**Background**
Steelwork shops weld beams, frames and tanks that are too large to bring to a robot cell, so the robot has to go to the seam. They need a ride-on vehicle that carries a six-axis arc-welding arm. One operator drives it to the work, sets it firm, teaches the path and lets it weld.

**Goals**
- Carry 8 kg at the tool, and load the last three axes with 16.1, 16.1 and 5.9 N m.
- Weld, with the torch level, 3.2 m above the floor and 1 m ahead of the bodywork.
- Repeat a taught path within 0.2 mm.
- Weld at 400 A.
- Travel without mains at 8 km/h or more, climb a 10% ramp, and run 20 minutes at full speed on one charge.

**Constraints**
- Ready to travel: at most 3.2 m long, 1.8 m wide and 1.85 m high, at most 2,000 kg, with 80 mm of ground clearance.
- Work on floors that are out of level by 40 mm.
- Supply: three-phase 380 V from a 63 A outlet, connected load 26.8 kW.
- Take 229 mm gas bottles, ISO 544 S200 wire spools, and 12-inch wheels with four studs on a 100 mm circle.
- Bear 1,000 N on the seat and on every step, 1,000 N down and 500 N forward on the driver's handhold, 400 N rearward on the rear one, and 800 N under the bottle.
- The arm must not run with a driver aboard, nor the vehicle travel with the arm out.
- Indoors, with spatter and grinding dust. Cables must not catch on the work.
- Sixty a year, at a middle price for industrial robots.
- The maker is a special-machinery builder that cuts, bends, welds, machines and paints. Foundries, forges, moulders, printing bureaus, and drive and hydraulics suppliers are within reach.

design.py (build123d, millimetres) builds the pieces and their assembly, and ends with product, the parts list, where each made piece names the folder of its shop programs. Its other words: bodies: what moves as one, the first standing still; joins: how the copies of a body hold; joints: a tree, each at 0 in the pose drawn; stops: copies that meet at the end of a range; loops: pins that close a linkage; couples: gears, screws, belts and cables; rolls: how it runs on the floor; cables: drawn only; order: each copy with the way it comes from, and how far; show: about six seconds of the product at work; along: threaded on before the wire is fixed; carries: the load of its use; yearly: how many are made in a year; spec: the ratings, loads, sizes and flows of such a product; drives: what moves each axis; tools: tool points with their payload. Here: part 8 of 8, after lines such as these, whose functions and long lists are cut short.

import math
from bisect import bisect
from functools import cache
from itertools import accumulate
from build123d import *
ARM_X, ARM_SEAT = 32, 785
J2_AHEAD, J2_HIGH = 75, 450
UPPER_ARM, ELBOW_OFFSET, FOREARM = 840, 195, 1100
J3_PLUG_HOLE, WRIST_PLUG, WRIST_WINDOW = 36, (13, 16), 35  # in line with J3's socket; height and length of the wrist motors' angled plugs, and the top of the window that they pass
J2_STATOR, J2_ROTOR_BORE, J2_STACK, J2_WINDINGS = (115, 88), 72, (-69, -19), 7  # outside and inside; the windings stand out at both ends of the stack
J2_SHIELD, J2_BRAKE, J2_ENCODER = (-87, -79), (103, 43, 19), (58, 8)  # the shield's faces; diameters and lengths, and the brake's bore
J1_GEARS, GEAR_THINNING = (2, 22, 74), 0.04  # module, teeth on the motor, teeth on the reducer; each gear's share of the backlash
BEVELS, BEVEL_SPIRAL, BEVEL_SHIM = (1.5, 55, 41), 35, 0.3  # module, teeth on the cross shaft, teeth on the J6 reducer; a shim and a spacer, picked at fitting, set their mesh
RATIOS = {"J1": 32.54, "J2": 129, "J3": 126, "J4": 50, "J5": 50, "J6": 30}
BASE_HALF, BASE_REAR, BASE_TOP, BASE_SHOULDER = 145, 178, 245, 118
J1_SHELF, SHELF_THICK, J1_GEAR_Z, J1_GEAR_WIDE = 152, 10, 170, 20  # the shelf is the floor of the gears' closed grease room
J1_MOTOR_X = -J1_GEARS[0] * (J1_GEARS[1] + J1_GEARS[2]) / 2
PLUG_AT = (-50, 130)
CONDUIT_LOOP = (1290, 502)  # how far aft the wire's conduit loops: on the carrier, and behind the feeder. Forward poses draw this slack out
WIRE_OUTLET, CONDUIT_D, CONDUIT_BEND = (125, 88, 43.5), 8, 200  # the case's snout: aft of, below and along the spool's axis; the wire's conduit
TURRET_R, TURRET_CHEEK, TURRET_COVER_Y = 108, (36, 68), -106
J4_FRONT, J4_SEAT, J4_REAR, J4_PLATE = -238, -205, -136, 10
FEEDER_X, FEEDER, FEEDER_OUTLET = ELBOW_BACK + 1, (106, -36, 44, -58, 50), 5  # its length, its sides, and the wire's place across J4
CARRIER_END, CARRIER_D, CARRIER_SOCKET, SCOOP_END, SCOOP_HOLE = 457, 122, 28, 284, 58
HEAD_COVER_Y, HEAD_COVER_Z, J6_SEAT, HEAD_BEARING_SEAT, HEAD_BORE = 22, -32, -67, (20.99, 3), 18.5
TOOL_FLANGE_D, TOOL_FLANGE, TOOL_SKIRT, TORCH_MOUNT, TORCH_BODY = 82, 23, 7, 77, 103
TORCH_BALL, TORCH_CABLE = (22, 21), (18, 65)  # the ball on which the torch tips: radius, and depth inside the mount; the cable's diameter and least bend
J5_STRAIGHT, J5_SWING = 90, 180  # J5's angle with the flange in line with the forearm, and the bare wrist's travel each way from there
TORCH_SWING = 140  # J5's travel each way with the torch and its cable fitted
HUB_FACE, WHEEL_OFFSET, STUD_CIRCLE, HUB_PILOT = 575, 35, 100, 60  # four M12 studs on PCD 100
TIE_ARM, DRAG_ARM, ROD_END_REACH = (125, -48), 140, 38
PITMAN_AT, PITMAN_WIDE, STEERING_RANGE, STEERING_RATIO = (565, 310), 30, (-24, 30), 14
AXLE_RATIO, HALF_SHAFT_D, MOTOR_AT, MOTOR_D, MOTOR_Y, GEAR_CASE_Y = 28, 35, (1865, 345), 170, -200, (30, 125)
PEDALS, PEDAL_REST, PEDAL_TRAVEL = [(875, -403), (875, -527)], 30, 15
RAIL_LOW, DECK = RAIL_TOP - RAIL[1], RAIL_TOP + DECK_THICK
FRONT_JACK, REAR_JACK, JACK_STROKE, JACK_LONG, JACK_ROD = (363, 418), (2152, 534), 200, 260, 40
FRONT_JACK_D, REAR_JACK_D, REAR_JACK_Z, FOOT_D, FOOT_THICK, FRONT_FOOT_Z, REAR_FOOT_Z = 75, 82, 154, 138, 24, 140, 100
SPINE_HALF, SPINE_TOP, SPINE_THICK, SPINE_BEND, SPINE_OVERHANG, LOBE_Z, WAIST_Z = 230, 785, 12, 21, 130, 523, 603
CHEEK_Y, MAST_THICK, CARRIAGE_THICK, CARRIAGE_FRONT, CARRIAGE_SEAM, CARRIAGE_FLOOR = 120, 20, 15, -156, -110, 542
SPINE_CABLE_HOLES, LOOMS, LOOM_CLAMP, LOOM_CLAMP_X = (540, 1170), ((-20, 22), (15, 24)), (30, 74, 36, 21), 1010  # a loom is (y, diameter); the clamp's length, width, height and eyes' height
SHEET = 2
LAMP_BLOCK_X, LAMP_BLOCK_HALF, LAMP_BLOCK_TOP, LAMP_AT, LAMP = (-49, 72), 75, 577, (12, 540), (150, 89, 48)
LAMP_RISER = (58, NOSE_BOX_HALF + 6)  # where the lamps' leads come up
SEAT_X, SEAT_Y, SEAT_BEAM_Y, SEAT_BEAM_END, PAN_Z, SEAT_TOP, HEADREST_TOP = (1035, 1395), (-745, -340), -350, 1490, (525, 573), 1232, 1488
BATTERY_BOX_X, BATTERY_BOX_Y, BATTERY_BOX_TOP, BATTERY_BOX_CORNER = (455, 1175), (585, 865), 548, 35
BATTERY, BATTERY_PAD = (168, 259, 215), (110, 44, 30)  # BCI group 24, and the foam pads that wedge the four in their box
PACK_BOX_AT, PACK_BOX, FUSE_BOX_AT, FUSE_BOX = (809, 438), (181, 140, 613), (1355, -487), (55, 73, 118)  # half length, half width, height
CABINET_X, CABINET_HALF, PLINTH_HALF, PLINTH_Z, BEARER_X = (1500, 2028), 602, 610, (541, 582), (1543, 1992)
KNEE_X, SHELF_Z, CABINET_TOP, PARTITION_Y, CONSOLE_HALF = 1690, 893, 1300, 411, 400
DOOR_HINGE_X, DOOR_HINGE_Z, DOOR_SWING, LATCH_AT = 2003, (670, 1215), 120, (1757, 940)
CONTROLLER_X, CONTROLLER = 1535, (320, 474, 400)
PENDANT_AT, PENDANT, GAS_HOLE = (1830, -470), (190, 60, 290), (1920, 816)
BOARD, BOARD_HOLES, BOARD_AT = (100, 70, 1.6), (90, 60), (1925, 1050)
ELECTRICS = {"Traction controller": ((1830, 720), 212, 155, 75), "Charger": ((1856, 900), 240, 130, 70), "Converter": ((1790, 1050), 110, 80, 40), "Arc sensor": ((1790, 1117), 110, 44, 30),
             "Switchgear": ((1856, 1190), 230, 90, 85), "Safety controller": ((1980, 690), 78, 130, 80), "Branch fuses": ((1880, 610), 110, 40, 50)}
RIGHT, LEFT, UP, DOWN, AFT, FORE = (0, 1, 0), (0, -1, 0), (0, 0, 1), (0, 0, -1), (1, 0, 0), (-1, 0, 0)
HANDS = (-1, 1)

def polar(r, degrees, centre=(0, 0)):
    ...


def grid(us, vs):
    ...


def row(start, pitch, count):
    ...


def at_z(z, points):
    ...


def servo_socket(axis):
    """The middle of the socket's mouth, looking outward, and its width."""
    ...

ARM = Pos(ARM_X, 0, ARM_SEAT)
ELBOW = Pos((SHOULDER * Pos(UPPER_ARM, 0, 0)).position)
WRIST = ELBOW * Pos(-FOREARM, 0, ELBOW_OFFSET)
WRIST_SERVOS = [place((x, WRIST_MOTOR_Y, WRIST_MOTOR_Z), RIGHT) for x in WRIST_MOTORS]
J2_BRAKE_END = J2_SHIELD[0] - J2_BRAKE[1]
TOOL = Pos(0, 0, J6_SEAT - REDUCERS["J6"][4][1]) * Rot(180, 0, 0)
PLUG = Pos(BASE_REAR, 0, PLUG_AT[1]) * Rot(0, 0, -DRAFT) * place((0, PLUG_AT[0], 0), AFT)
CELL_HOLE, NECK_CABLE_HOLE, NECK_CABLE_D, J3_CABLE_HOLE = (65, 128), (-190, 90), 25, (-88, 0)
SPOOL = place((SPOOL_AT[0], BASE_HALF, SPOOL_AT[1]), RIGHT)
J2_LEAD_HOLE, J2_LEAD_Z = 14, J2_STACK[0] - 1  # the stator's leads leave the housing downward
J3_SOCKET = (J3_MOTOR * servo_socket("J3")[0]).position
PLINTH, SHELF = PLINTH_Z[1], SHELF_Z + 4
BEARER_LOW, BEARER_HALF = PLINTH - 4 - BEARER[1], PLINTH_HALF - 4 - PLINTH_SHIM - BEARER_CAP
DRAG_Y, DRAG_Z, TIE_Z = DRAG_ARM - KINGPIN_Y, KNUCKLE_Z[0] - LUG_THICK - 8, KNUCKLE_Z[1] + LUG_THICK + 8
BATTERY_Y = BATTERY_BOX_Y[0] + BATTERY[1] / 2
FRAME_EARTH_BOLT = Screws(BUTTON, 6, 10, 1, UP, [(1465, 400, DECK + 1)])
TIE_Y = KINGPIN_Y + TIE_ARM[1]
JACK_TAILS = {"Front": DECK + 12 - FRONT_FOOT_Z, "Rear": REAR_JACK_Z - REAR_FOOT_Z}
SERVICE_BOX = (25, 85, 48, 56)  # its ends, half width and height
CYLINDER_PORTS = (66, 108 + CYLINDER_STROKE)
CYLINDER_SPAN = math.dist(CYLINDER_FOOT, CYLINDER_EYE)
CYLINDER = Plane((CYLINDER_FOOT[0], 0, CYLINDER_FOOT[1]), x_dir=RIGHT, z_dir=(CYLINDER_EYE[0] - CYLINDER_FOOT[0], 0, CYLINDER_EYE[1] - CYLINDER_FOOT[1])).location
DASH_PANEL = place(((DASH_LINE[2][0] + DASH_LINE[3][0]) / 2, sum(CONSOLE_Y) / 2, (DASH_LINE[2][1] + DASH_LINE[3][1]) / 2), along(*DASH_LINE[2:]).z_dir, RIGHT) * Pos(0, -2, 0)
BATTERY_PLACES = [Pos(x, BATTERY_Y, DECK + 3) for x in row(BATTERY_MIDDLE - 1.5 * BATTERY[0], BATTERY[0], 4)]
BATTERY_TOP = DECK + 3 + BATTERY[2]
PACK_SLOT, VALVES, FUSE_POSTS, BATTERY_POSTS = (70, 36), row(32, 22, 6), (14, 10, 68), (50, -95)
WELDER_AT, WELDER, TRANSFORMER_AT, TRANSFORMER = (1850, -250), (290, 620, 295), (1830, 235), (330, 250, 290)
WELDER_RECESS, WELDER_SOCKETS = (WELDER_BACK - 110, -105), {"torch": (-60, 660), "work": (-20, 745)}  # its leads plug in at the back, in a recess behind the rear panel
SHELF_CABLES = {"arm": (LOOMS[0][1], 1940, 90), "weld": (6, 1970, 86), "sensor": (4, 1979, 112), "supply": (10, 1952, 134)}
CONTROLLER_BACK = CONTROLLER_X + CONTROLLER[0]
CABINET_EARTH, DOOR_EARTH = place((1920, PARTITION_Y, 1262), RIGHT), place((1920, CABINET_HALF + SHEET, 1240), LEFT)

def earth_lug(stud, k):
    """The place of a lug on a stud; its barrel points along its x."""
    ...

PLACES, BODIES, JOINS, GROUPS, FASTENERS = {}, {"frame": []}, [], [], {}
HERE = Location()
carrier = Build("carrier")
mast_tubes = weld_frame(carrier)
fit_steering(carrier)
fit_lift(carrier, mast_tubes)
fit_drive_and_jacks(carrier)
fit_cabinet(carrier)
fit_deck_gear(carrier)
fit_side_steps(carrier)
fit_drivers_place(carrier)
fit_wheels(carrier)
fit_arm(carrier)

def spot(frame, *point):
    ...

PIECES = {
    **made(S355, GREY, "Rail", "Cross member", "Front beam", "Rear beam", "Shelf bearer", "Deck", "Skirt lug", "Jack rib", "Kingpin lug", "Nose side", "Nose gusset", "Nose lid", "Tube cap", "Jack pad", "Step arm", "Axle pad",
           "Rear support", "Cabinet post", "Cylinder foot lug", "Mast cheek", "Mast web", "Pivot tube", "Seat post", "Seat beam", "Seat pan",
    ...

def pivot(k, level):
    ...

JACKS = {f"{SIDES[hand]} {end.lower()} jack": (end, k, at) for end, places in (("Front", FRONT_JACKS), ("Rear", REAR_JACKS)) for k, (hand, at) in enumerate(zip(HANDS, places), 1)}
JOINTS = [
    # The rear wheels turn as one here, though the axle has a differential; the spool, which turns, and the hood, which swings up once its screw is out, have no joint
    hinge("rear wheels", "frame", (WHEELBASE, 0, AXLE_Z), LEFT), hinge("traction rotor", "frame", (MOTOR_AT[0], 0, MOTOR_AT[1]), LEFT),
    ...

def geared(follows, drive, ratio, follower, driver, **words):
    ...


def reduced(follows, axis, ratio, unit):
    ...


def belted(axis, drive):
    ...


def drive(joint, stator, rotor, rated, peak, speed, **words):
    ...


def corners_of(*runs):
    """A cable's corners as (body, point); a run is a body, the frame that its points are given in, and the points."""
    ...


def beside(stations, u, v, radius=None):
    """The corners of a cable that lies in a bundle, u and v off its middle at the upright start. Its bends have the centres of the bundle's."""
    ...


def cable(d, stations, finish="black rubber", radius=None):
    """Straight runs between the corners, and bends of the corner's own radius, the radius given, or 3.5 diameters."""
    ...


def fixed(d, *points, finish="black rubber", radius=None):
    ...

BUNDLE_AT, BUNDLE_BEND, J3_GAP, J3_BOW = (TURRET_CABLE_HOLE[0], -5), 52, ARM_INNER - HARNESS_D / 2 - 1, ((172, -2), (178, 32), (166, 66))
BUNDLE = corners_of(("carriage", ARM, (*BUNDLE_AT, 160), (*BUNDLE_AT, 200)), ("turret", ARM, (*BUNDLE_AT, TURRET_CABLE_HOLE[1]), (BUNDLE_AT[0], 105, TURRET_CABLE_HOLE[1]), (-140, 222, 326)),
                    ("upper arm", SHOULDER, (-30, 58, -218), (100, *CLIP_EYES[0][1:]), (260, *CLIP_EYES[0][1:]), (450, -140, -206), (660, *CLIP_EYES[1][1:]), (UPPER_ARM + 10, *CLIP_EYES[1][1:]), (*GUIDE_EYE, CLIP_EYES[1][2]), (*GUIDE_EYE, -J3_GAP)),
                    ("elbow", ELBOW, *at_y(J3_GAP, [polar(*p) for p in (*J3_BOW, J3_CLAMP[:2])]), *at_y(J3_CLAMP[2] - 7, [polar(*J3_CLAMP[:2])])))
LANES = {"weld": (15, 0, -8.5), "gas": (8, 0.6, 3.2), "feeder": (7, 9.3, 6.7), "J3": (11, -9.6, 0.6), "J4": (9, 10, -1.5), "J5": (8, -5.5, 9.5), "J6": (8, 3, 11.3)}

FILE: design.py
# The torch cable's path is 100 longer with J5 at the torch's limit than straight. That slack lies as a helix in the forearm, of R 70 at its tightest, and is drawn out as the wrist bends
TORCH_CABLE_Z, TORCH_HELIX = 18.5, (845, 350, 42, 1.6)  # its height over the wrist's motors; the helix's ends, radius and turns


def from_plug(pin, *points):
    return corners_of(("carriage", ARM * PLUG, (*pin, 0), (*pin, -34)), ("carriage", ARM, *points))


def lane(name, radius):
    """A cable's corners in the bundle, as far as its first bend behind the drum's eye."""
    *run, (body, p, _) = beside(BUNDLE, *LANES[name][1:], BUNDLE_BEND)
    return [*run, (body, p + Vector(LEFT) * radius)]


def motor_cable(axis, pin, low, *ends):
    """From a pin of the base's plug along its lane in the bundle."""
    d, u, v = LANES[axis]
    return cable(d, from_plug(pin, (BUNDLE_AT[0] + u, BUNDLE_AT[1] + v, low)) + lane(axis, 70 if axis in ("J5", "J6") else 3 * d) + corners_of(*ends), radius=3 * d)


def wrist_cable(axis, pin, low, z, *ends):
    """Through the feeder's notch and down the hollow of J4, beside the torch cable and then inside its helix."""
    x, y = FEEDER_X + 25, FEEDER_OUTLET - 14.5
    return motor_cable(axis, pin, low, ("elbow", ELBOW, (x + 12 - z, -64 - z, 140), (x, -64 - z, ELBOW_OFFSET + z), (x, y, ELBOW_OFFSET + z), (J4_REAR, y, ELBOW_OFFSET + z)), ("forearm", WRIST, (800, y, z), *ends))


def wrist_plug(k, ahead=0):
    """Where a wrist motor's cable leaves its plug."""
    (x, y, z), wide = (WRIST_SERVOS[k] * servo_socket("Wrist")[0]).position, servo_socket("Wrist")[1]
    return x + WRIST_PLUG[1] - wide / 2 + ahead, y, z + WRIST_PLUG[0] / 2


def torch_cable():
    start, end, r, turns = TORCH_HELIX
    ease = lambda share: (1 - math.cos(math.pi * min(max(share / 0.4, 0), 1))) / 2

    def helix(u):
        z, y = polar(r * ease(u) * ease(1 - u), 90 + 360 * turns * (u - 1))
        return (WRIST * Pos(start + u * (end - start), y + FEEDER_OUTLET * (1 - ease(u)), z + TORCH_CABLE_Z * (1 - ease(1 - u)))).position

    straight = lambda *runs: cable(TORCH_CABLE[0], corners_of(*runs), "#f7cf14 rubber", TORCH_CABLE[1])
    rear = straight(("elbow", ELBOW, (FEEDER_X, FEEDER_OUTLET, ELBOW_OFFSET), (J4_REAR, FEEDER_OUTLET, ELBOW_OFFSET)))
    slack = [["forearm", [round(v, 1) for v in helix(u)], [round(v, 3) for v in (helix(u + 0.001) - helix(u - 0.001)).normalized()]] for u in row(0, 1 / 14, 15)]
    wrist = straight(("forearm", WRIST, (SCOOP_END - 20, 0, TORCH_CABLE_Z), (200, 0, TORCH_CABLE_Z)), ("wrist head", WRIST, (0, 0, 58), (0, 0, HEAD_COVER_Z)),
                     ("torch", WRIST * TOOL, (0, 0, TOOL_FLANGE + TORCH_MOUNT - TORCH_BALL[1])))
    return {**rear, "through": rear["through"] + slack + wrist["through"]}


def feeder_cable(name, start, end, finish="black rubber"):
    """From the connection box in the carriage along its lane to the underside of the feeder."""
    d, u, v = LANES[name]
    top = CARRIAGE_FLOOR + 6 + SERVICE_BOX[3]
    return cable(d, corners_of(("carriage", HERE, (*start, top), (*start, top + 60)), ("carriage", ARM, (BUNDLE_AT[0] + u, BUNDLE_AT[1] + v, -20))) + lane(name, 3 * d)
                 + corners_of(("elbow", ELBOW, (*end, ELBOW_OFFSET + FEEDER[3]))), finish, 3 * d)


LOOM_Z = SPINE_TOP + LOOM_CLAMP[3]
LOOM_SWINGS, LOOM_SWING_R = (-98, 15, -90, -52), 80  # the lanes between which the arm's loom snakes under the spine's cover, and its bends


def lift_loom(y):
    """From the cabinet's floor over the mast and along the spine to the clamp, under its cover, with a bow at the rear pivot."""
    return corners_of(("frame", HERE, (1628, y, BEARER_LOW - LOOM_CLAMP[3]), (1470, y, BEARER_LOW - LOOM_CLAMP[3])), ("spine", HERE, (1450, y, 728), (1215, y, 728), (1130, y, LOOM_Z), (LOOM_CLAMP_X - LOOM_CLAMP[0] / 2, y, LOOM_Z)))


def arm_loom():
    """From the controller to the base's plug. Ahead of its clamp it lies in a snake, whose slack the plug draws out as the lift rises."""
    (y, d), x, z = LOOMS[0], LOOM_CLAMP_X - LOOM_CLAMP[0] / 2, LOOM_Z
    straight = lambda stations: cable(d, stations, radius=3 * d)
    rear = straight(corners_of(("frame", HERE, (CONTROLLER_BACK, SHELF_CABLES["arm"][2], 1000), *through_shelf("arm", 1000, 820), (1625, 88, 820), (1620, y, 690), (1628, y, 600))) + lift_loom(y))
    slack, low = [], SPINE_TOP + d / 2 + 1
    for crest in LOOM_SWINGS:
        turn = math.copysign(math.acos(1 - abs(crest - y) / (2 * LOOM_SWING_R)), crest - y)
        half = LOOM_SWING_R * abs(math.sin(turn))
        slack += [["spine", [round(x - half, 1), (y + crest) / 2, (z + low) / 2], [round(-math.cos(turn), 3), round(math.sin(turn), 3), 0]], ["spine", [round(x - 2 * half, 1), crest, low], list(FORE)]]
        x, y, z = x - 2 * half, crest, low
    ahead = straight(corners_of(("spine", HERE, (x, y, z)), ("carriage", HERE, (386, y, z), (372, -53, ARM_SEAT + PLUG_AT[1])), ("carriage", ARM * PLUG, (0, 0, 102))))
    return {**rear, "through": rear["through"] + slack + ahead["through"][2:]}


def valve_line(k, *runs):
    """A hose from the power pack, and tied to it the lead of its cylinder's end switch or stroke sensor."""
    x, y, top = PACK_BOX_AT[0] + VALVES[k], PACK_BOX_AT[1] - 10, DECK + 330
    way = corners_of(("frame", HERE, (x, y, top), (x, y, top + 45), (x, y - 86, top + 45), (x, y - 86, DECK + PACK_SLOT[1])), *runs)
    return [cable(10, way), *[cable(4, beside(way, 7, 0, 35))] * (k != 3)]


def bay(name, u, v, out=30):
    """A point beside a unit on the partition: u aft and v up from its middle, in halves of its size."""
    (x, z), w, h, _ = ELECTRICS[name]
    return x + u * (w / 2 - 17), PARTITION_Y + out, z + v * h / 2


def to_safety(k):
    """Up through the bay's floor and along the foot of the partition."""
    x, y, low, high = 1670, 477 - 9 * k, 545 + 9 * k, 608 + 10 * k
    return [(x, 370, low), (x, y, low), (x, y, high), (1800, 486 - 9 * k, 594), (1940, 486 - 9 * k, 594), bay("Safety controller", 0.6 - 0.6 * k, -1, 66 - 9 * k)]


def battery_lead(*points, finish="black rubber"):
    return fixed(13, *points, finish=finish, radius=39)


WELDER_GAP = (WELDER_AT[1] + WELDER[1] / 2 + TRANSFORMER_AT[1] - TRANSFORMER[1] / 2) / 2


def through_shelf(name, *levels):
    return [(*SHELF_CABLES[name][1:], z) for z in levels]


def from_welder(socket, turn):
    """Out of a socket at the welder's back, and round into the gap between welder and transformer."""
    y, z = WELDER_SOCKETS[socket]
    return [(WELDER_RECESS[0] + 12, y, z), (turn, y, z), (turn, WELDER_GAP, z)]


def lamp_lead(hand, z):
    """It rises along the nose's side, ahead of the tie rod's sweep, and follows the lamp's stay."""
    (x, beside_nose), y = LAMP_RISER, hand * (LAMP_AT[1] - 49.5)
    return [(280, hand * 215, z), (x, hand * beside_nose, z), (x, hand * beside_nose, 400), (x, hand * 300, 470), (x, hand * 440, 590), (85, y, 640), (LAMP_AT[0] + LAMP[2] - 20, y, 640)]


POST_X = [[at.position.X + hand * BATTERY_POSTS[0] for hand in HANDS] for at in BATTERY_PLACES]
POST_Y, POST_Z, LANE_Z, FUSE_Z = BATTERY_Y + BATTERY_POSTS[1], DECK + 3 + BATTERY[2] + 11, DECK + PACK_SLOT[1], DECK + FUSE_POSTS[2]
OVER_BAR = BATTERY_TOP + 40  # the plus lead arches over the edges of the hold-down bar
ORANGE, RED_LEAD, EARTH = "#e06a10 rubber", "#b02020 rubber", "#7fae2a rubber"
# The traction motor's bundle: from its terminal box up through the bay's floor to the controller. Each phase has a lead of 35 mm2; the thin one serves brake and speed sensor
TRACTION_END, TRACTION_RISER, TRACTION_Z, TRACTION_LANES = bay("Traction controller", -1, -0.83, 25.5), 1688.5, 505, (-6.5, 6.5)
TRACTION_WAY = corners_of(("frame", HERE, (MOTOR_AT[0], -95, MOTOR_AT[1] + MOTOR_D / 2 + 20), *at_z(TRACTION_Z, [(MOTOR_AT[0], -95), (MOTOR_AT[0], 40), (TRACTION_RISER, 330), (TRACTION_RISER, TRACTION_END[1])]),
                           (TRACTION_RISER, *TRACTION_END[1:]), TRACTION_END))
TRACTION_LEADS = [(12, ORANGE), (12, ORANGE), (6, "black rubber"), (12, ORANGE)]
lug_end = lambda at: tuple((at * Pos(24, 0, 3.5)).position)

# Supply rails and what hangs on them
#   380 V, 3 phases, earth, 63 A: mains inlet - switchgear - 50 A breaker and contactor - welder (41 A); and, ahead of that contactor, 16 A breaker - transformer (12 A).
#     Earth: inlet - switchgear - a stud on the cabinet, a stud on its door and a bolt in the deck; the units and the arm have theirs in their cables.
#   220 V, 20 A: transformer - 16 A fuses - robot controller (8 A), and 10 A fuse - charger (6 A).
#   Servo link 310 V: the controller's six-axis amplifier - arm loom - arm plug - one hybrid cable to the socket or plug of each of the motors J1 to J6 (28, 45, 18, 8, 4 and 4 A peak).
#     The same cable carries the motor's brake (24 V, 1 A, from the stop board) and its encoder (5 V; 6 V from the cell box while the power is off).
#   24 V, 5 A in the controller: fan, key switch, pendant, brakes, and the weld lead to the welder (out: arc, gas, wire speed, voltage; in: arc on, fault, the torch's collision switch).
#   Welding current, 500 A at 35% duty in 70 mm2: welder - interconnect - service box - welding lead - wire feeder - torch cable - its swivel - torch body - neck - tip - work - work socket - welder.
#     Gas: inlet - welder - interconnect - service box - hose - the feeder's valve - torch cable - nozzle. The feeder's lead (24 V, 4 A, and the collision switch) takes the same way.
#     Wire: spool - one free conduit of 2.2 m with two bends of R 200 - feeder on the elbow - 1.3 m of torch cable - tip.
#   48 V, 200 A in 50 mm2: four batteries - terminal fuse - isolator - main fuse - traction controller with contactor - traction motor (100 A, 350 A peak, in three leads of 35 mm2) with brake and speed sensor, power pack with its valves (60 A),
#     lamps (1 A), dash panel and drive pedal (5 V), each on a protected output. Ahead of the contactor: branch fuses - 30 A to the charger (20 A), and 10 A to the converter.
#   24 V, 10 A from the batteries, with or without mains: converter - safety controller, and data board, which feeds and reads the arc sensor and talks to the controller by RS-485.
#   Stop circuit: the safety controller sends two channels of that 24 V through the dry contacts of the buttons on dash, controller and pendant. Its relays hold the traction contactor,
#     the welder's contactor and the stop board's enable, and drop all three at any button; the dash's key resets it. No contactor lies in its own supply.
#   Interlocks on it: the seat switch, each jack's end switch (up) and pressure switch (bearing), the lift's stroke sensor, the switchgear's mains relay, and the stop board's "arm stowed".
#     The arm runs only with the seat empty and four jacks bearing. Jacks and lift move only with the arm's drives off; travel needs the seat taken, jacks up, lift down, arm stowed and mains off.
#     The stop lead also passes the lift's stroke to the robot controller, which shifts its base by it.
#   Oil, 160 bar: power pack - two hoses to the lift cylinder and a twin hose to each jack. Brake fluid: brake pedal - drive axle.
# Cores, hose fittings and cable ties are not drawn, and a jack's twin hose is one line
J2_LANE, J2_LEAD_Y, SNOUT = (-17.5, 3), TURRET_CHEEK[0] + J2_LEAD_Z, (ARM * SPOOL * Pos(WIRE_OUTLET)).position
CABLES = [
    cable(12, from_plug((-2, -13), (60, -40, 40), (J1_MOTOR_X + 58, -10, 40), (J1_MOTOR_X + 58, 0, J1_SHELF - 52)), radius=36),
    cable(13, from_plug((10, -7), (*J2_LANE, 62), (*J2_LANE, 200)) + corners_of(("turret", ARM, (*J2_LANE, 360), (-J2_AHEAD, J2_LEAD_Y, 358), (-J2_AHEAD, J2_LEAD_Y, J2_HIGH - J2_STATOR[0] / 2 + 3))), radius=32),
    *(cable(4, corners_of(("turret", ARM, (x - J2_AHEAD, J2_LEAD_Y - 4, 380), (x - J2_AHEAD, y, 380), (x - J2_AHEAD, y, J2_HIGH - d / 2)))) for x, y, d in ((3, TURRET_CHEEK[0] + J2_BRAKE_END + 20, J2_BRAKE[0]), (-2, TURRET_CHEEK[0] + J2_BRAKE_END - 4, J2_ENCODER[0]))),
    motor_cable("J3", (11, 6), 78, ("elbow", ELBOW, (J3_CABLE_HOLE[0] + 2, 6, 108), (J3_CABLE_HOLE[0] + 2, 6, J3_SOCKET.Z), tuple(J3_SOCKET))),
    motor_cable("J4", (-12, -5), 72, ("elbow", ELBOW, (J3_CABLE_HOLE[0] - 4, -5, 102), (J3_CABLE_HOLE[0] - 4, -5, 24), (NECK_CABLE_HOLE[0], 14, 30), (NECK_CABLE_HOLE[0], 14, NECK_CABLE_HOLE[1]), (NECK_CABLE_HOLE[0], -53, NECK_CABLE_HOLE[1]))),
    wrist_cable("J5", (1, 12), 96, 4.2, (640, 0, 4.2), (500, 12, -6), (440, 17, 24), (395, 17, 26), wrist_plug(0, 14), wrist_plug(0)),
    wrist_cable("J6", (-9, 7), 90, -4.2, (640, 0, -4.2), (510, 20, -12), wrist_plug(1, 35), wrist_plug(1)),
    cable(4, from_plug((-16, 2), (CELL_HOLE[0] + 40, -90, CELL_HOLE[1]), (CELL_HOLE[0], -100, CELL_HOLE[1]), (CELL_HOLE[0], -BASE_HALF, CELL_HOLE[1]))),
    feeder_cable("weld", (45, -24), (-45, -20)), feeder_cable("gas", (42, 4), (-10, 4)), feeder_cable("feeder", (52, 26), (-30, 10)),
    torch_cable(),
    cable(CONDUIT_D, corners_of(("carriage", HERE, tuple(SNOUT - Vector(22, 0, 0)), (CONDUIT_LOOP[0], SNOUT.Y, SNOUT.Z)), ("elbow", ELBOW, (FEEDER_X + FEEDER[0] + CONDUIT_LOOP[1], FEEDER_OUTLET, ELBOW_OFFSET), (FEEDER_X + FEEDER[0] + 8, FEEDER_OUTLET, ELBOW_OFFSET))),
          "#f2efe4 plastic", CONDUIT_BEND),
    arm_loom(),
    cable(LOOMS[1][1], corners_of(("frame", HERE, *from_welder("torch", 1984), (1700, WELDER_GAP, 660), (1616, 15, 660))) + lift_loom(LOOMS[1][0])
          + corners_of(("spine", HERE, (900, LOOMS[1][0], LOOM_Z), (760, 50, LOOM_Z), (620, 35, LOOM_Z), (500, 35, 728)), ("carriage", HERE, (300, 25, 728), (190, 15, 580), (SERVICE_BOX[1], 15, 580))), radius=3 * LOOMS[1][1]),
    fixed(6, (CONTROLLER_BACK, 50, 1040), *through_shelf("weld", 1040, 850), (1970, -10, 850), (WELDER_RECESS[0], -10, 850)),
    fixed(16, *from_welder("work", 1965), (1645, WELDER_GAP, 745), (1650, 340, 700), (1660, 570, 700), (1860, 570, 860), (CABINET_X[1] - 36, 560, 860), radius=48),
    fixed(7, *at_z(GAS_HOLE[1], [(CABINET_X[1] - 36, 455), (GAS_HOLE[0], 455), (GAS_HOLE[0], 375), (2012, 372), (2012, 30), (WELDER_RECESS[0], 30)])),
    # Oil and brake fluid
    *valve_line(0, ("frame", HERE, (841, 262, LANE_Z), (480, 290, LANE_Z), (430, 351, 300), (FRONT_JACK[0] + 26.5, FRONT_JACK[1] - 26.5, 300))),
    *valve_line(1, ("frame", HERE, (863, 150, LANE_Z), (735, 100, 242), (735, -285, 242), (470, -290, 245), (FRONT_JACK[0] + 10, -310, 300), (FRONT_JACK[0], FRONT_JACK_D / 2 - FRONT_JACK[1], 300))),
    *valve_line(2, ("frame", HERE, (885, 60, LANE_Z)), ("cylinder", CYLINDER, (0, -115, CYLINDER_PORTS[0]), (0, -47.5, CYLINDER_PORTS[0]))),
    *valve_line(3, ("frame", HERE, (907, 60, LANE_Z), (1030, 0, 380)), ("cylinder", CYLINDER, (0, -120, CYLINDER_PORTS[1]), (0, -47.5, CYLINDER_PORTS[1]))),
    *valve_line(4, ("frame", HERE, (929, 170, LANE_Z), (1120, 120, 242), (1120, -280, 240), (1500, -285, 240), (1620, -290, 310), (2000, -300, 310), (REAR_JACK[0], -400, 330), (REAR_JACK[0], REAR_JACK_D / 2 - REAR_JACK[1], 330))),
    *valve_line(5, ("frame", HERE, (951, 270, LANE_Z), (1500, 285, 245), (1620, 290, 310), (2000, 300, 310), (REAR_JACK[0], 400, 330), (REAR_JACK[0], REAR_JACK[1] - REAR_JACK_D / 2, 330))),
    fixed(5, (PEDALS[1][0] + 50, PEDALS[1][1], DECK + 4), (1050, PEDALS[1][1], DECK + 4), (1150, -400, DECK + 4), (1560, -400, DECK + 4), (1640, -440, 290), (1650, 66 - HUB_FACE, 290), finish="copper"),
    # 48 V
    *(battery_lead((a[1] + 9, POST_Y, POST_Z), (b[0] - 9, POST_Y, POST_Z)) for a, b in zip(POST_X, POST_X[1:])),
    battery_lead((POST_X[0][0], POST_Y + 11, POST_Z + 13), (POST_X[0][0], 690, OVER_BAR), (545, 772, OVER_BAR), (BATTERY_BOX_X[0] + 20, 772, 470), finish=RED_LEAD),
    battery_lead((BATTERY_BOX_X[0] + 20, 788, 475), (900, 788, 475), (1088, 700, 476), (1088, 535, 476), (1088, 500, 245), (1150, 340, 268), (1160, 150, 268), (1160, -400, 266), (1230, FUSE_BOX_AT[1] + 10, FUSE_Z),
          (FUSE_BOX_AT[0] - 20, FUSE_BOX_AT[1] + 10, FUSE_Z), finish=RED_LEAD),
    battery_lead((FUSE_BOX_AT[0] + 20, FUSE_BOX_AT[1] + 10, FUSE_Z), (1440, FUSE_BOX_AT[1] + 10, FUSE_Z), (1475, -400, 350), (1600, -330, 380), (1612, 445, 380), (1612, 445, 672), bay("Traction controller", -1, -0.35, 34), finish=RED_LEAD),
    battery_lead((POST_X[3][1], POST_Y - 9, POST_Z), (1120, 535, 462), (1180, 420, 300), (1630, 400, 330), (1630, 450, 480), (1630, 450, 670), bay("Traction controller", -1, -0.6, 39)),
    *(cable(d, beside(TRACTION_WAY, *lane, 50), finish) for (d, finish), lane in zip(TRACTION_LEADS, grid(TRACTION_LANES, TRACTION_LANES))),
    fixed(12, bay("Traction controller", -1, -0.6, 56), (1654, 467, 670), (1660, 452, 470), (1560, 320, 330), (1460, 272, 290), (1000, 268, 290), (808, 235, 292), (805, 340, LANE_Z - 4), (770, 342, 420), (764, 335, 640), (764, PACK_BOX_AT[1] - 63, 690), finish=ORANGE),
    fixed(5, (PEDALS[0][0] + 50, PEDALS[0][1], DECK + 4), (1000, -390, DECK + 4), (1100, -300, 256), (1480, -300, 256), (1598, -250, 400), (1598, 435, 400), (1598, 435, 640), (1700, 435, 720), bay("Traction controller", -1, 0, 24)),
    fixed(5, bay("Traction controller", -1, 0.3, 20), (1700, 431, 745), (1642, 429, 640), (1642, 429, 440), (1600, 330, 420), (1500, 240, 232), (1450, 215, 232), *lamp_lead(1, 232)),
    fixed(5, bay("Traction controller", -1, 0.5, 20), (1630, 428, 759), (1622, 428, 640), (1622, 428, 415), (1600, -215, 415), (1450, -215, 232), *lamp_lead(-1, 232)),
    fixed(8, bay("Traction controller", 0.4, -1, 20), bay("Branch fuses", -0.38, 1, 20), finish=RED_LEAD), fixed(8, bay("Traction controller", 0.7, -1, 20), bay("Branch fuses", 0.32, 1, 20)),
    fixed(9, bay("Branch fuses", -0.5, 0, 52), bay("Branch fuses", -0.5, 0, 108), bay("Charger", 0.05, -0.5, 108), bay("Charger", 0.05, -0.5, 72)),
    fixed(6, bay("Branch fuses", -0.9, 0, 52), bay("Branch fuses", -0.9, 0, 96), bay("Converter", 0.3, -0.3, 90), bay("Converter", 0.3, -0.3, 42)),
    fixed(6, bay("Converter", 0.8, -1, 16), (1820, PARTITION_Y + 16, 984), (1900, PARTITION_Y + 50, 984), (1991, PARTITION_Y + 56, 984), bay("Safety controller", 0.5, 1, 56)),
    fixed(4, bay("Converter", 1, 0, 16), (BOARD_AT[0] - 46, PARTITION_Y + 11.6, BOARD_AT[1])),
    fixed(4, (BOARD_AT[0] + 46, PARTITION_Y + 11.6, BOARD_AT[1]), (1995, PARTITION_Y + 24, BOARD_AT[1]), (1995, PARTITION_Y + 24, 1015), (1995, 200, 1015), (CONTROLLER_BACK, 200, 1015)),
    fixed(4, (BOARD_AT[0] - 22, PARTITION_Y + 11.6, BOARD_AT[1] + 32), (BOARD_AT[0] - 22, PARTITION_Y + 11.6, 1106), bay("Arc sensor", 1, -0.5, 12)),
    fixed(4, bay("Arc sensor", 1, 0.2, 14), (1987, PARTITION_Y + 20, 1121), (1987, PARTITION_Y + 34, 978), (1987, 200, 978), *through_shelf("sensor", 978, 866), (1979, -40, 866), (WELDER_RECESS[0], -40, 866)),
    fixed(8, (CONTROLLER_BACK, 180, 995), (2004, 180, 995), (2004, 490, 995), (2004, 490, 850), bay("Safety controller", 0.6, 1, 66)),
    fixed(6, bay("Switchgear", 1, 0.3, 66), (1986, 479, 1203), (1984, 484, 880), bay("Safety controller", -0.4, 1, 64)),
    fixed(5, bay("Safety controller", -1, 0.3, 41), bay("Traction controller", 1, -0.135, 41)),
    # The leads of the dash's stop button, the seat switch and the power pack's sensor box
    fixed(6, tuple((DASH_PANEL * Pos(66, 0, -34)).position), (680, -399, 725), (692, -364, 274), (900, -345, 268), (1100, -311, 290), (1480, -311, 290), (1580, -270, 452), (1580, 280, 452), *to_safety(0)),
    fixed(5, (1420, -420, PAN_Z[1] + 14), (1420, -420, 430), (1480, -400, 400), (1579, -290, 464), (1579, 280, 464), *to_safety(1)),
    fixed(8, (PACK_BOX_AT[0] + 10, PACK_BOX_AT[1] - 60, DECK + 270), (819, 320, DECK + 270), (819, 345, LANE_Z + 2), (822, 268, LANE_Z + 12), (1000, 286, 304), (1460, 290, 304), (1560, 250, 370), (1650, 240, 555), *to_safety(2)),
    fixed(7, (PENDANT_AT[0] - 50, PENDANT_AT[1], SHELF + SHEET + PENDANT[2]), (PENDANT_AT[0] - 50, PENDANT_AT[1], 1250), (1780, -340, 1250), (1780, -340, 940), (1800, -CONTROLLER[1] / 2, 940)),
    fixed(8, tuple((DASH_PANEL * Pos(80, 0, -34)).position), (690, -385, 725), (700, -352, 260), (900, -345, 256), (1100, -311, 278), (1480, -311, 278), (1584, -262, 440), (1586, 330, 440), (1606, 427, 470), (1606, 427, 655), (1622, 490, 728), (1700, 480, 728), bay("Traction controller", -1, 0.1, 60)),
    # Mains
    fixed(18, (CABINET_X[1] - 90, 542, 740), (1850, 535, 740), (1860, 515, 1060), bay("Switchgear", 0.4, -1, 50)),
    fixed(5, lug_end(earth_lug(CABINET_EARTH, 1)), (1850, PARTITION_Y + 10, 1262), bay("Switchgear", -0.2, 1, 14), finish=EARTH),
    cable(4, corners_of(("frame", HERE, lug_end(earth_lug(CABINET_EARTH, 0)), (1990, PARTITION_Y + 6, 1262), (2005, 500, 1150)), ("door", HERE, (1972, 585, 1240), lug_end(earth_lug(DOOR_EARTH, 0)))), EARTH),
    fixed(6, bay("Switchgear", -1, -0.5, 20), (1722, 431, 1167), (1722, 431, 1000), (1716, 545, 800), (1625, 530, 690), (1593, 452, 620), (1593, 452, 400), (1570, 400, 260), (1530, 400, DECK + 3), lug_end(FRAME_EARTH_BOLT.seats[0].offset(-1).location), finish=EARTH),
    fixed(14, bay("Switchgear", -1, 0.2, 50), (1706, 461, 1199), (1712, 505, 880), (1655, 490, 785), (1650, 90, 785), (1650, -120, 785), (WELDER_AT[0] - WELDER[0] / 2 + 8, -120, 785)),
    fixed(10, bay("Switchgear", -0.6, -1, 60), (1790, 510, 1040), (1740, 520, 860), (1672, 470, 758), (1672, 400, 758), (1700, TRANSFORMER_AT[1] + TRANSFORMER[1] / 2, 758)),
    fixed(10, (1910, TRANSFORMER_AT[1], 862), (1952, TRANSFORMER_AT[1], 862), *through_shelf("supply", 862, 960), (CONTROLLER_BACK, SHELF_CABLES["supply"][2], 960)),
    fixed(7, (1750, TRANSFORMER_AT[1], 862), (1650, 250, 866), (1625, 340, 760), (1648, 375, 735), (1648, 450, 735), (1700, 440, 830), (1712, 450, 900), bay("Charger", -1, 0, 39)),
]

product = {
    "name": "Wheeled welding robot",
    "yearly": 60,
    "pieces": PIECES,
    "bodies": BODIES,
    "joins": JOINS,
    "joints": JOINTS,
    "stops": [*({"joint": "steering", "at": a, "between": ["Pitman arm-1", "Deck-1"]} for a in STEERING_RANGE), {"joint": "door", "at": DOOR_SWING, "between": ["Door leaf-1", "Post leaf-1"]}],
    "loops": [{"between": ["lower links", "carriage"], "at": list(pivot(0, 0)), "axis": list(RIGHT)}, {"between": ["cylinder rod", "spine"], "at": spot(CYLINDER, 0, 0, CYLINDER_SPAN), "axis": list(RIGHT)},
              {"between": ["tie rod", "right knuckle"], "at": [TIE_ARM[0], TIE_Y, TIE_Z], "axis": list(UP)},
              {"between": ["drag link", "pitman arm"], "type": "ball", "at": [PITMAN_AT[0], DRAG_Y, DRAG_Z], "axis": list(RIGHT)}],

    "couples": [geared("traction rotor", "rear wheels", AXLE_RATIO, "Axle input-1", "Half shafts-1", unit=True), geared("steering wheel", "steering", STEERING_RATIO, "Steering shaft-1", "Pitman arm-1", unit=True),
                reduced("J1 input", "J1", RATIOS["J1"], "J1"), geared("J1 rotor", "J1 input", -J1_GEARS[2] / J1_GEARS[1], "J1 pinion-1", "J1 wheel-1"),
                reduced("J2 rotor", "J2", RATIOS["J2"], "J2"), reduced("J3 rotor", "J3", -RATIOS["J3"], "J3"),
                reduced("J4 input", "J4", -RATIOS["J4"], "J4"), belted("J4", "J4 input"),
                reduced("J5 input", "J5", -RATIOS["J5"], "Wrist"), belted("J5", "J5 input"),
                reduced("J6 input", "J6", -RATIOS["J6"], "J6"), geared("cross shaft", "J6 input", -BEVELS[2] / BEVELS[1], "Shaft bevel-1", "Ring bevel-1"),
                belted("J6", "cross shaft")],  # J5 turns this train too, which the controller offsets
    "rolls": {"along": list(FORE), "wheels": [["left front wheel", "Tyre-1"], ["rear wheels", "Tyre-2"], ["right front wheel", "Tyre-3"], ["rear wheels", "Tyre-4"]], "driven_by": "rear wheels"},
    "drives": [drive("rear wheels", "Traction stator-1", "Traction rotor-1", 330, 900, 627), drive("lift", "Cylinder barrel-1", "Cylinder rod-1", 14000, 16000, 3),  # a cylinder's brake is its load-holding valve
               *(drive(name, f"{end} jack barrel-{k}", f"{end} jack rod-{k}", 15000, 45000, 15) for name, (end, k, _) in JACKS.items()),
               drive("J1", "J1 stator-1", "J1 rotor-1", 420, 1200, 210), drive("J2", "J2 stator-1", "J2 rotor-1", 760, 1950, 210), drive("J3", "J3 stator-1", "J3 rotor-1", 245, 610, 220),
               drive("J4", "J4 stator-1", "J4 rotor-1", 65, 190, 430), drive("J5", "Wrist stator-1", "Wrist rotor-1", 17, 39, 450), drive("J6", "Wrist stator-2", "Wrist rotor-2", 13, 27, 720, **{"with": "J5"})],
    "tools": [{"on": "Tool flange-1", "at": spot(WRIST * TOOL, 0, 0, TOOL_FLANGE), "payload_kg": 8,
               "limits": [{"joint": "J5", "while_fitted": "Torch mount-1", "range": [J5_STRAIGHT - TORCH_SWING, J5_STRAIGHT + TORCH_SWING]}]}],  # the controller's soft limits as delivered, for jogging and programs alike
    "cables": CABLES,
    "order": [*GROUPS, *carrier.steps],
    "show": [{"move": {"rear wheels": 120, "steering": 12}, "seconds": 1.2},
             {"move": {"steering": 0, **{name: spot(at, 0, 0, -JACK_TAILS[end])[2] for name, (end, _, at) in JACKS.items()}}, "seconds": 0.6},
             {"move": {"lift": 24, "J2": 75, "J3": 70, "J5": 40}, "seconds": 1.5},
             {"move": {"J1": -28, "J2": 125, "J3": 105, "J4": 30, "J5": 60, "J6": 60}, "seconds": 1.2},
             {"move": {"J1": 28, "J4": -30, "J6": -60}, "seconds": 1.8, "steady": True}],
    "carries": [{"on": ["Seat-1"], "newtons": 1000}, {"on": ["Rear step-1"], "newtons": 1000}, {"on": ["Front tread-1"], "newtons": 1000}, {"on": ["Tread-1"], "newtons": 1000}, {"on": ["Rest foot-1"], "newtons": 800}],
    "spec": {"size": [2830, 1605, None], "grams": 1780000, "volts": 380, "watts": 26800, "mates": [["Rim-1", "PCD 100"]],
             "loads": [{"on": "Tool flange-1", "newtons": 80, "way": list(DOWN)}, {"on": "Grab handle-1", "newtons": 1000, "way": list(DOWN)}, {"on": "Grab handle-1", "newtons": 500, "way": list(FORE)},
                       {"on": "Hoop-1", "newtons": 400, "way": list(AFT)}, {"joint": "J4", "newton_metres": 16.1}, {"joint": "J5", "newton_metres": 16.1}, {"joint": "J6", "newton_metres": 5.9}]},
}
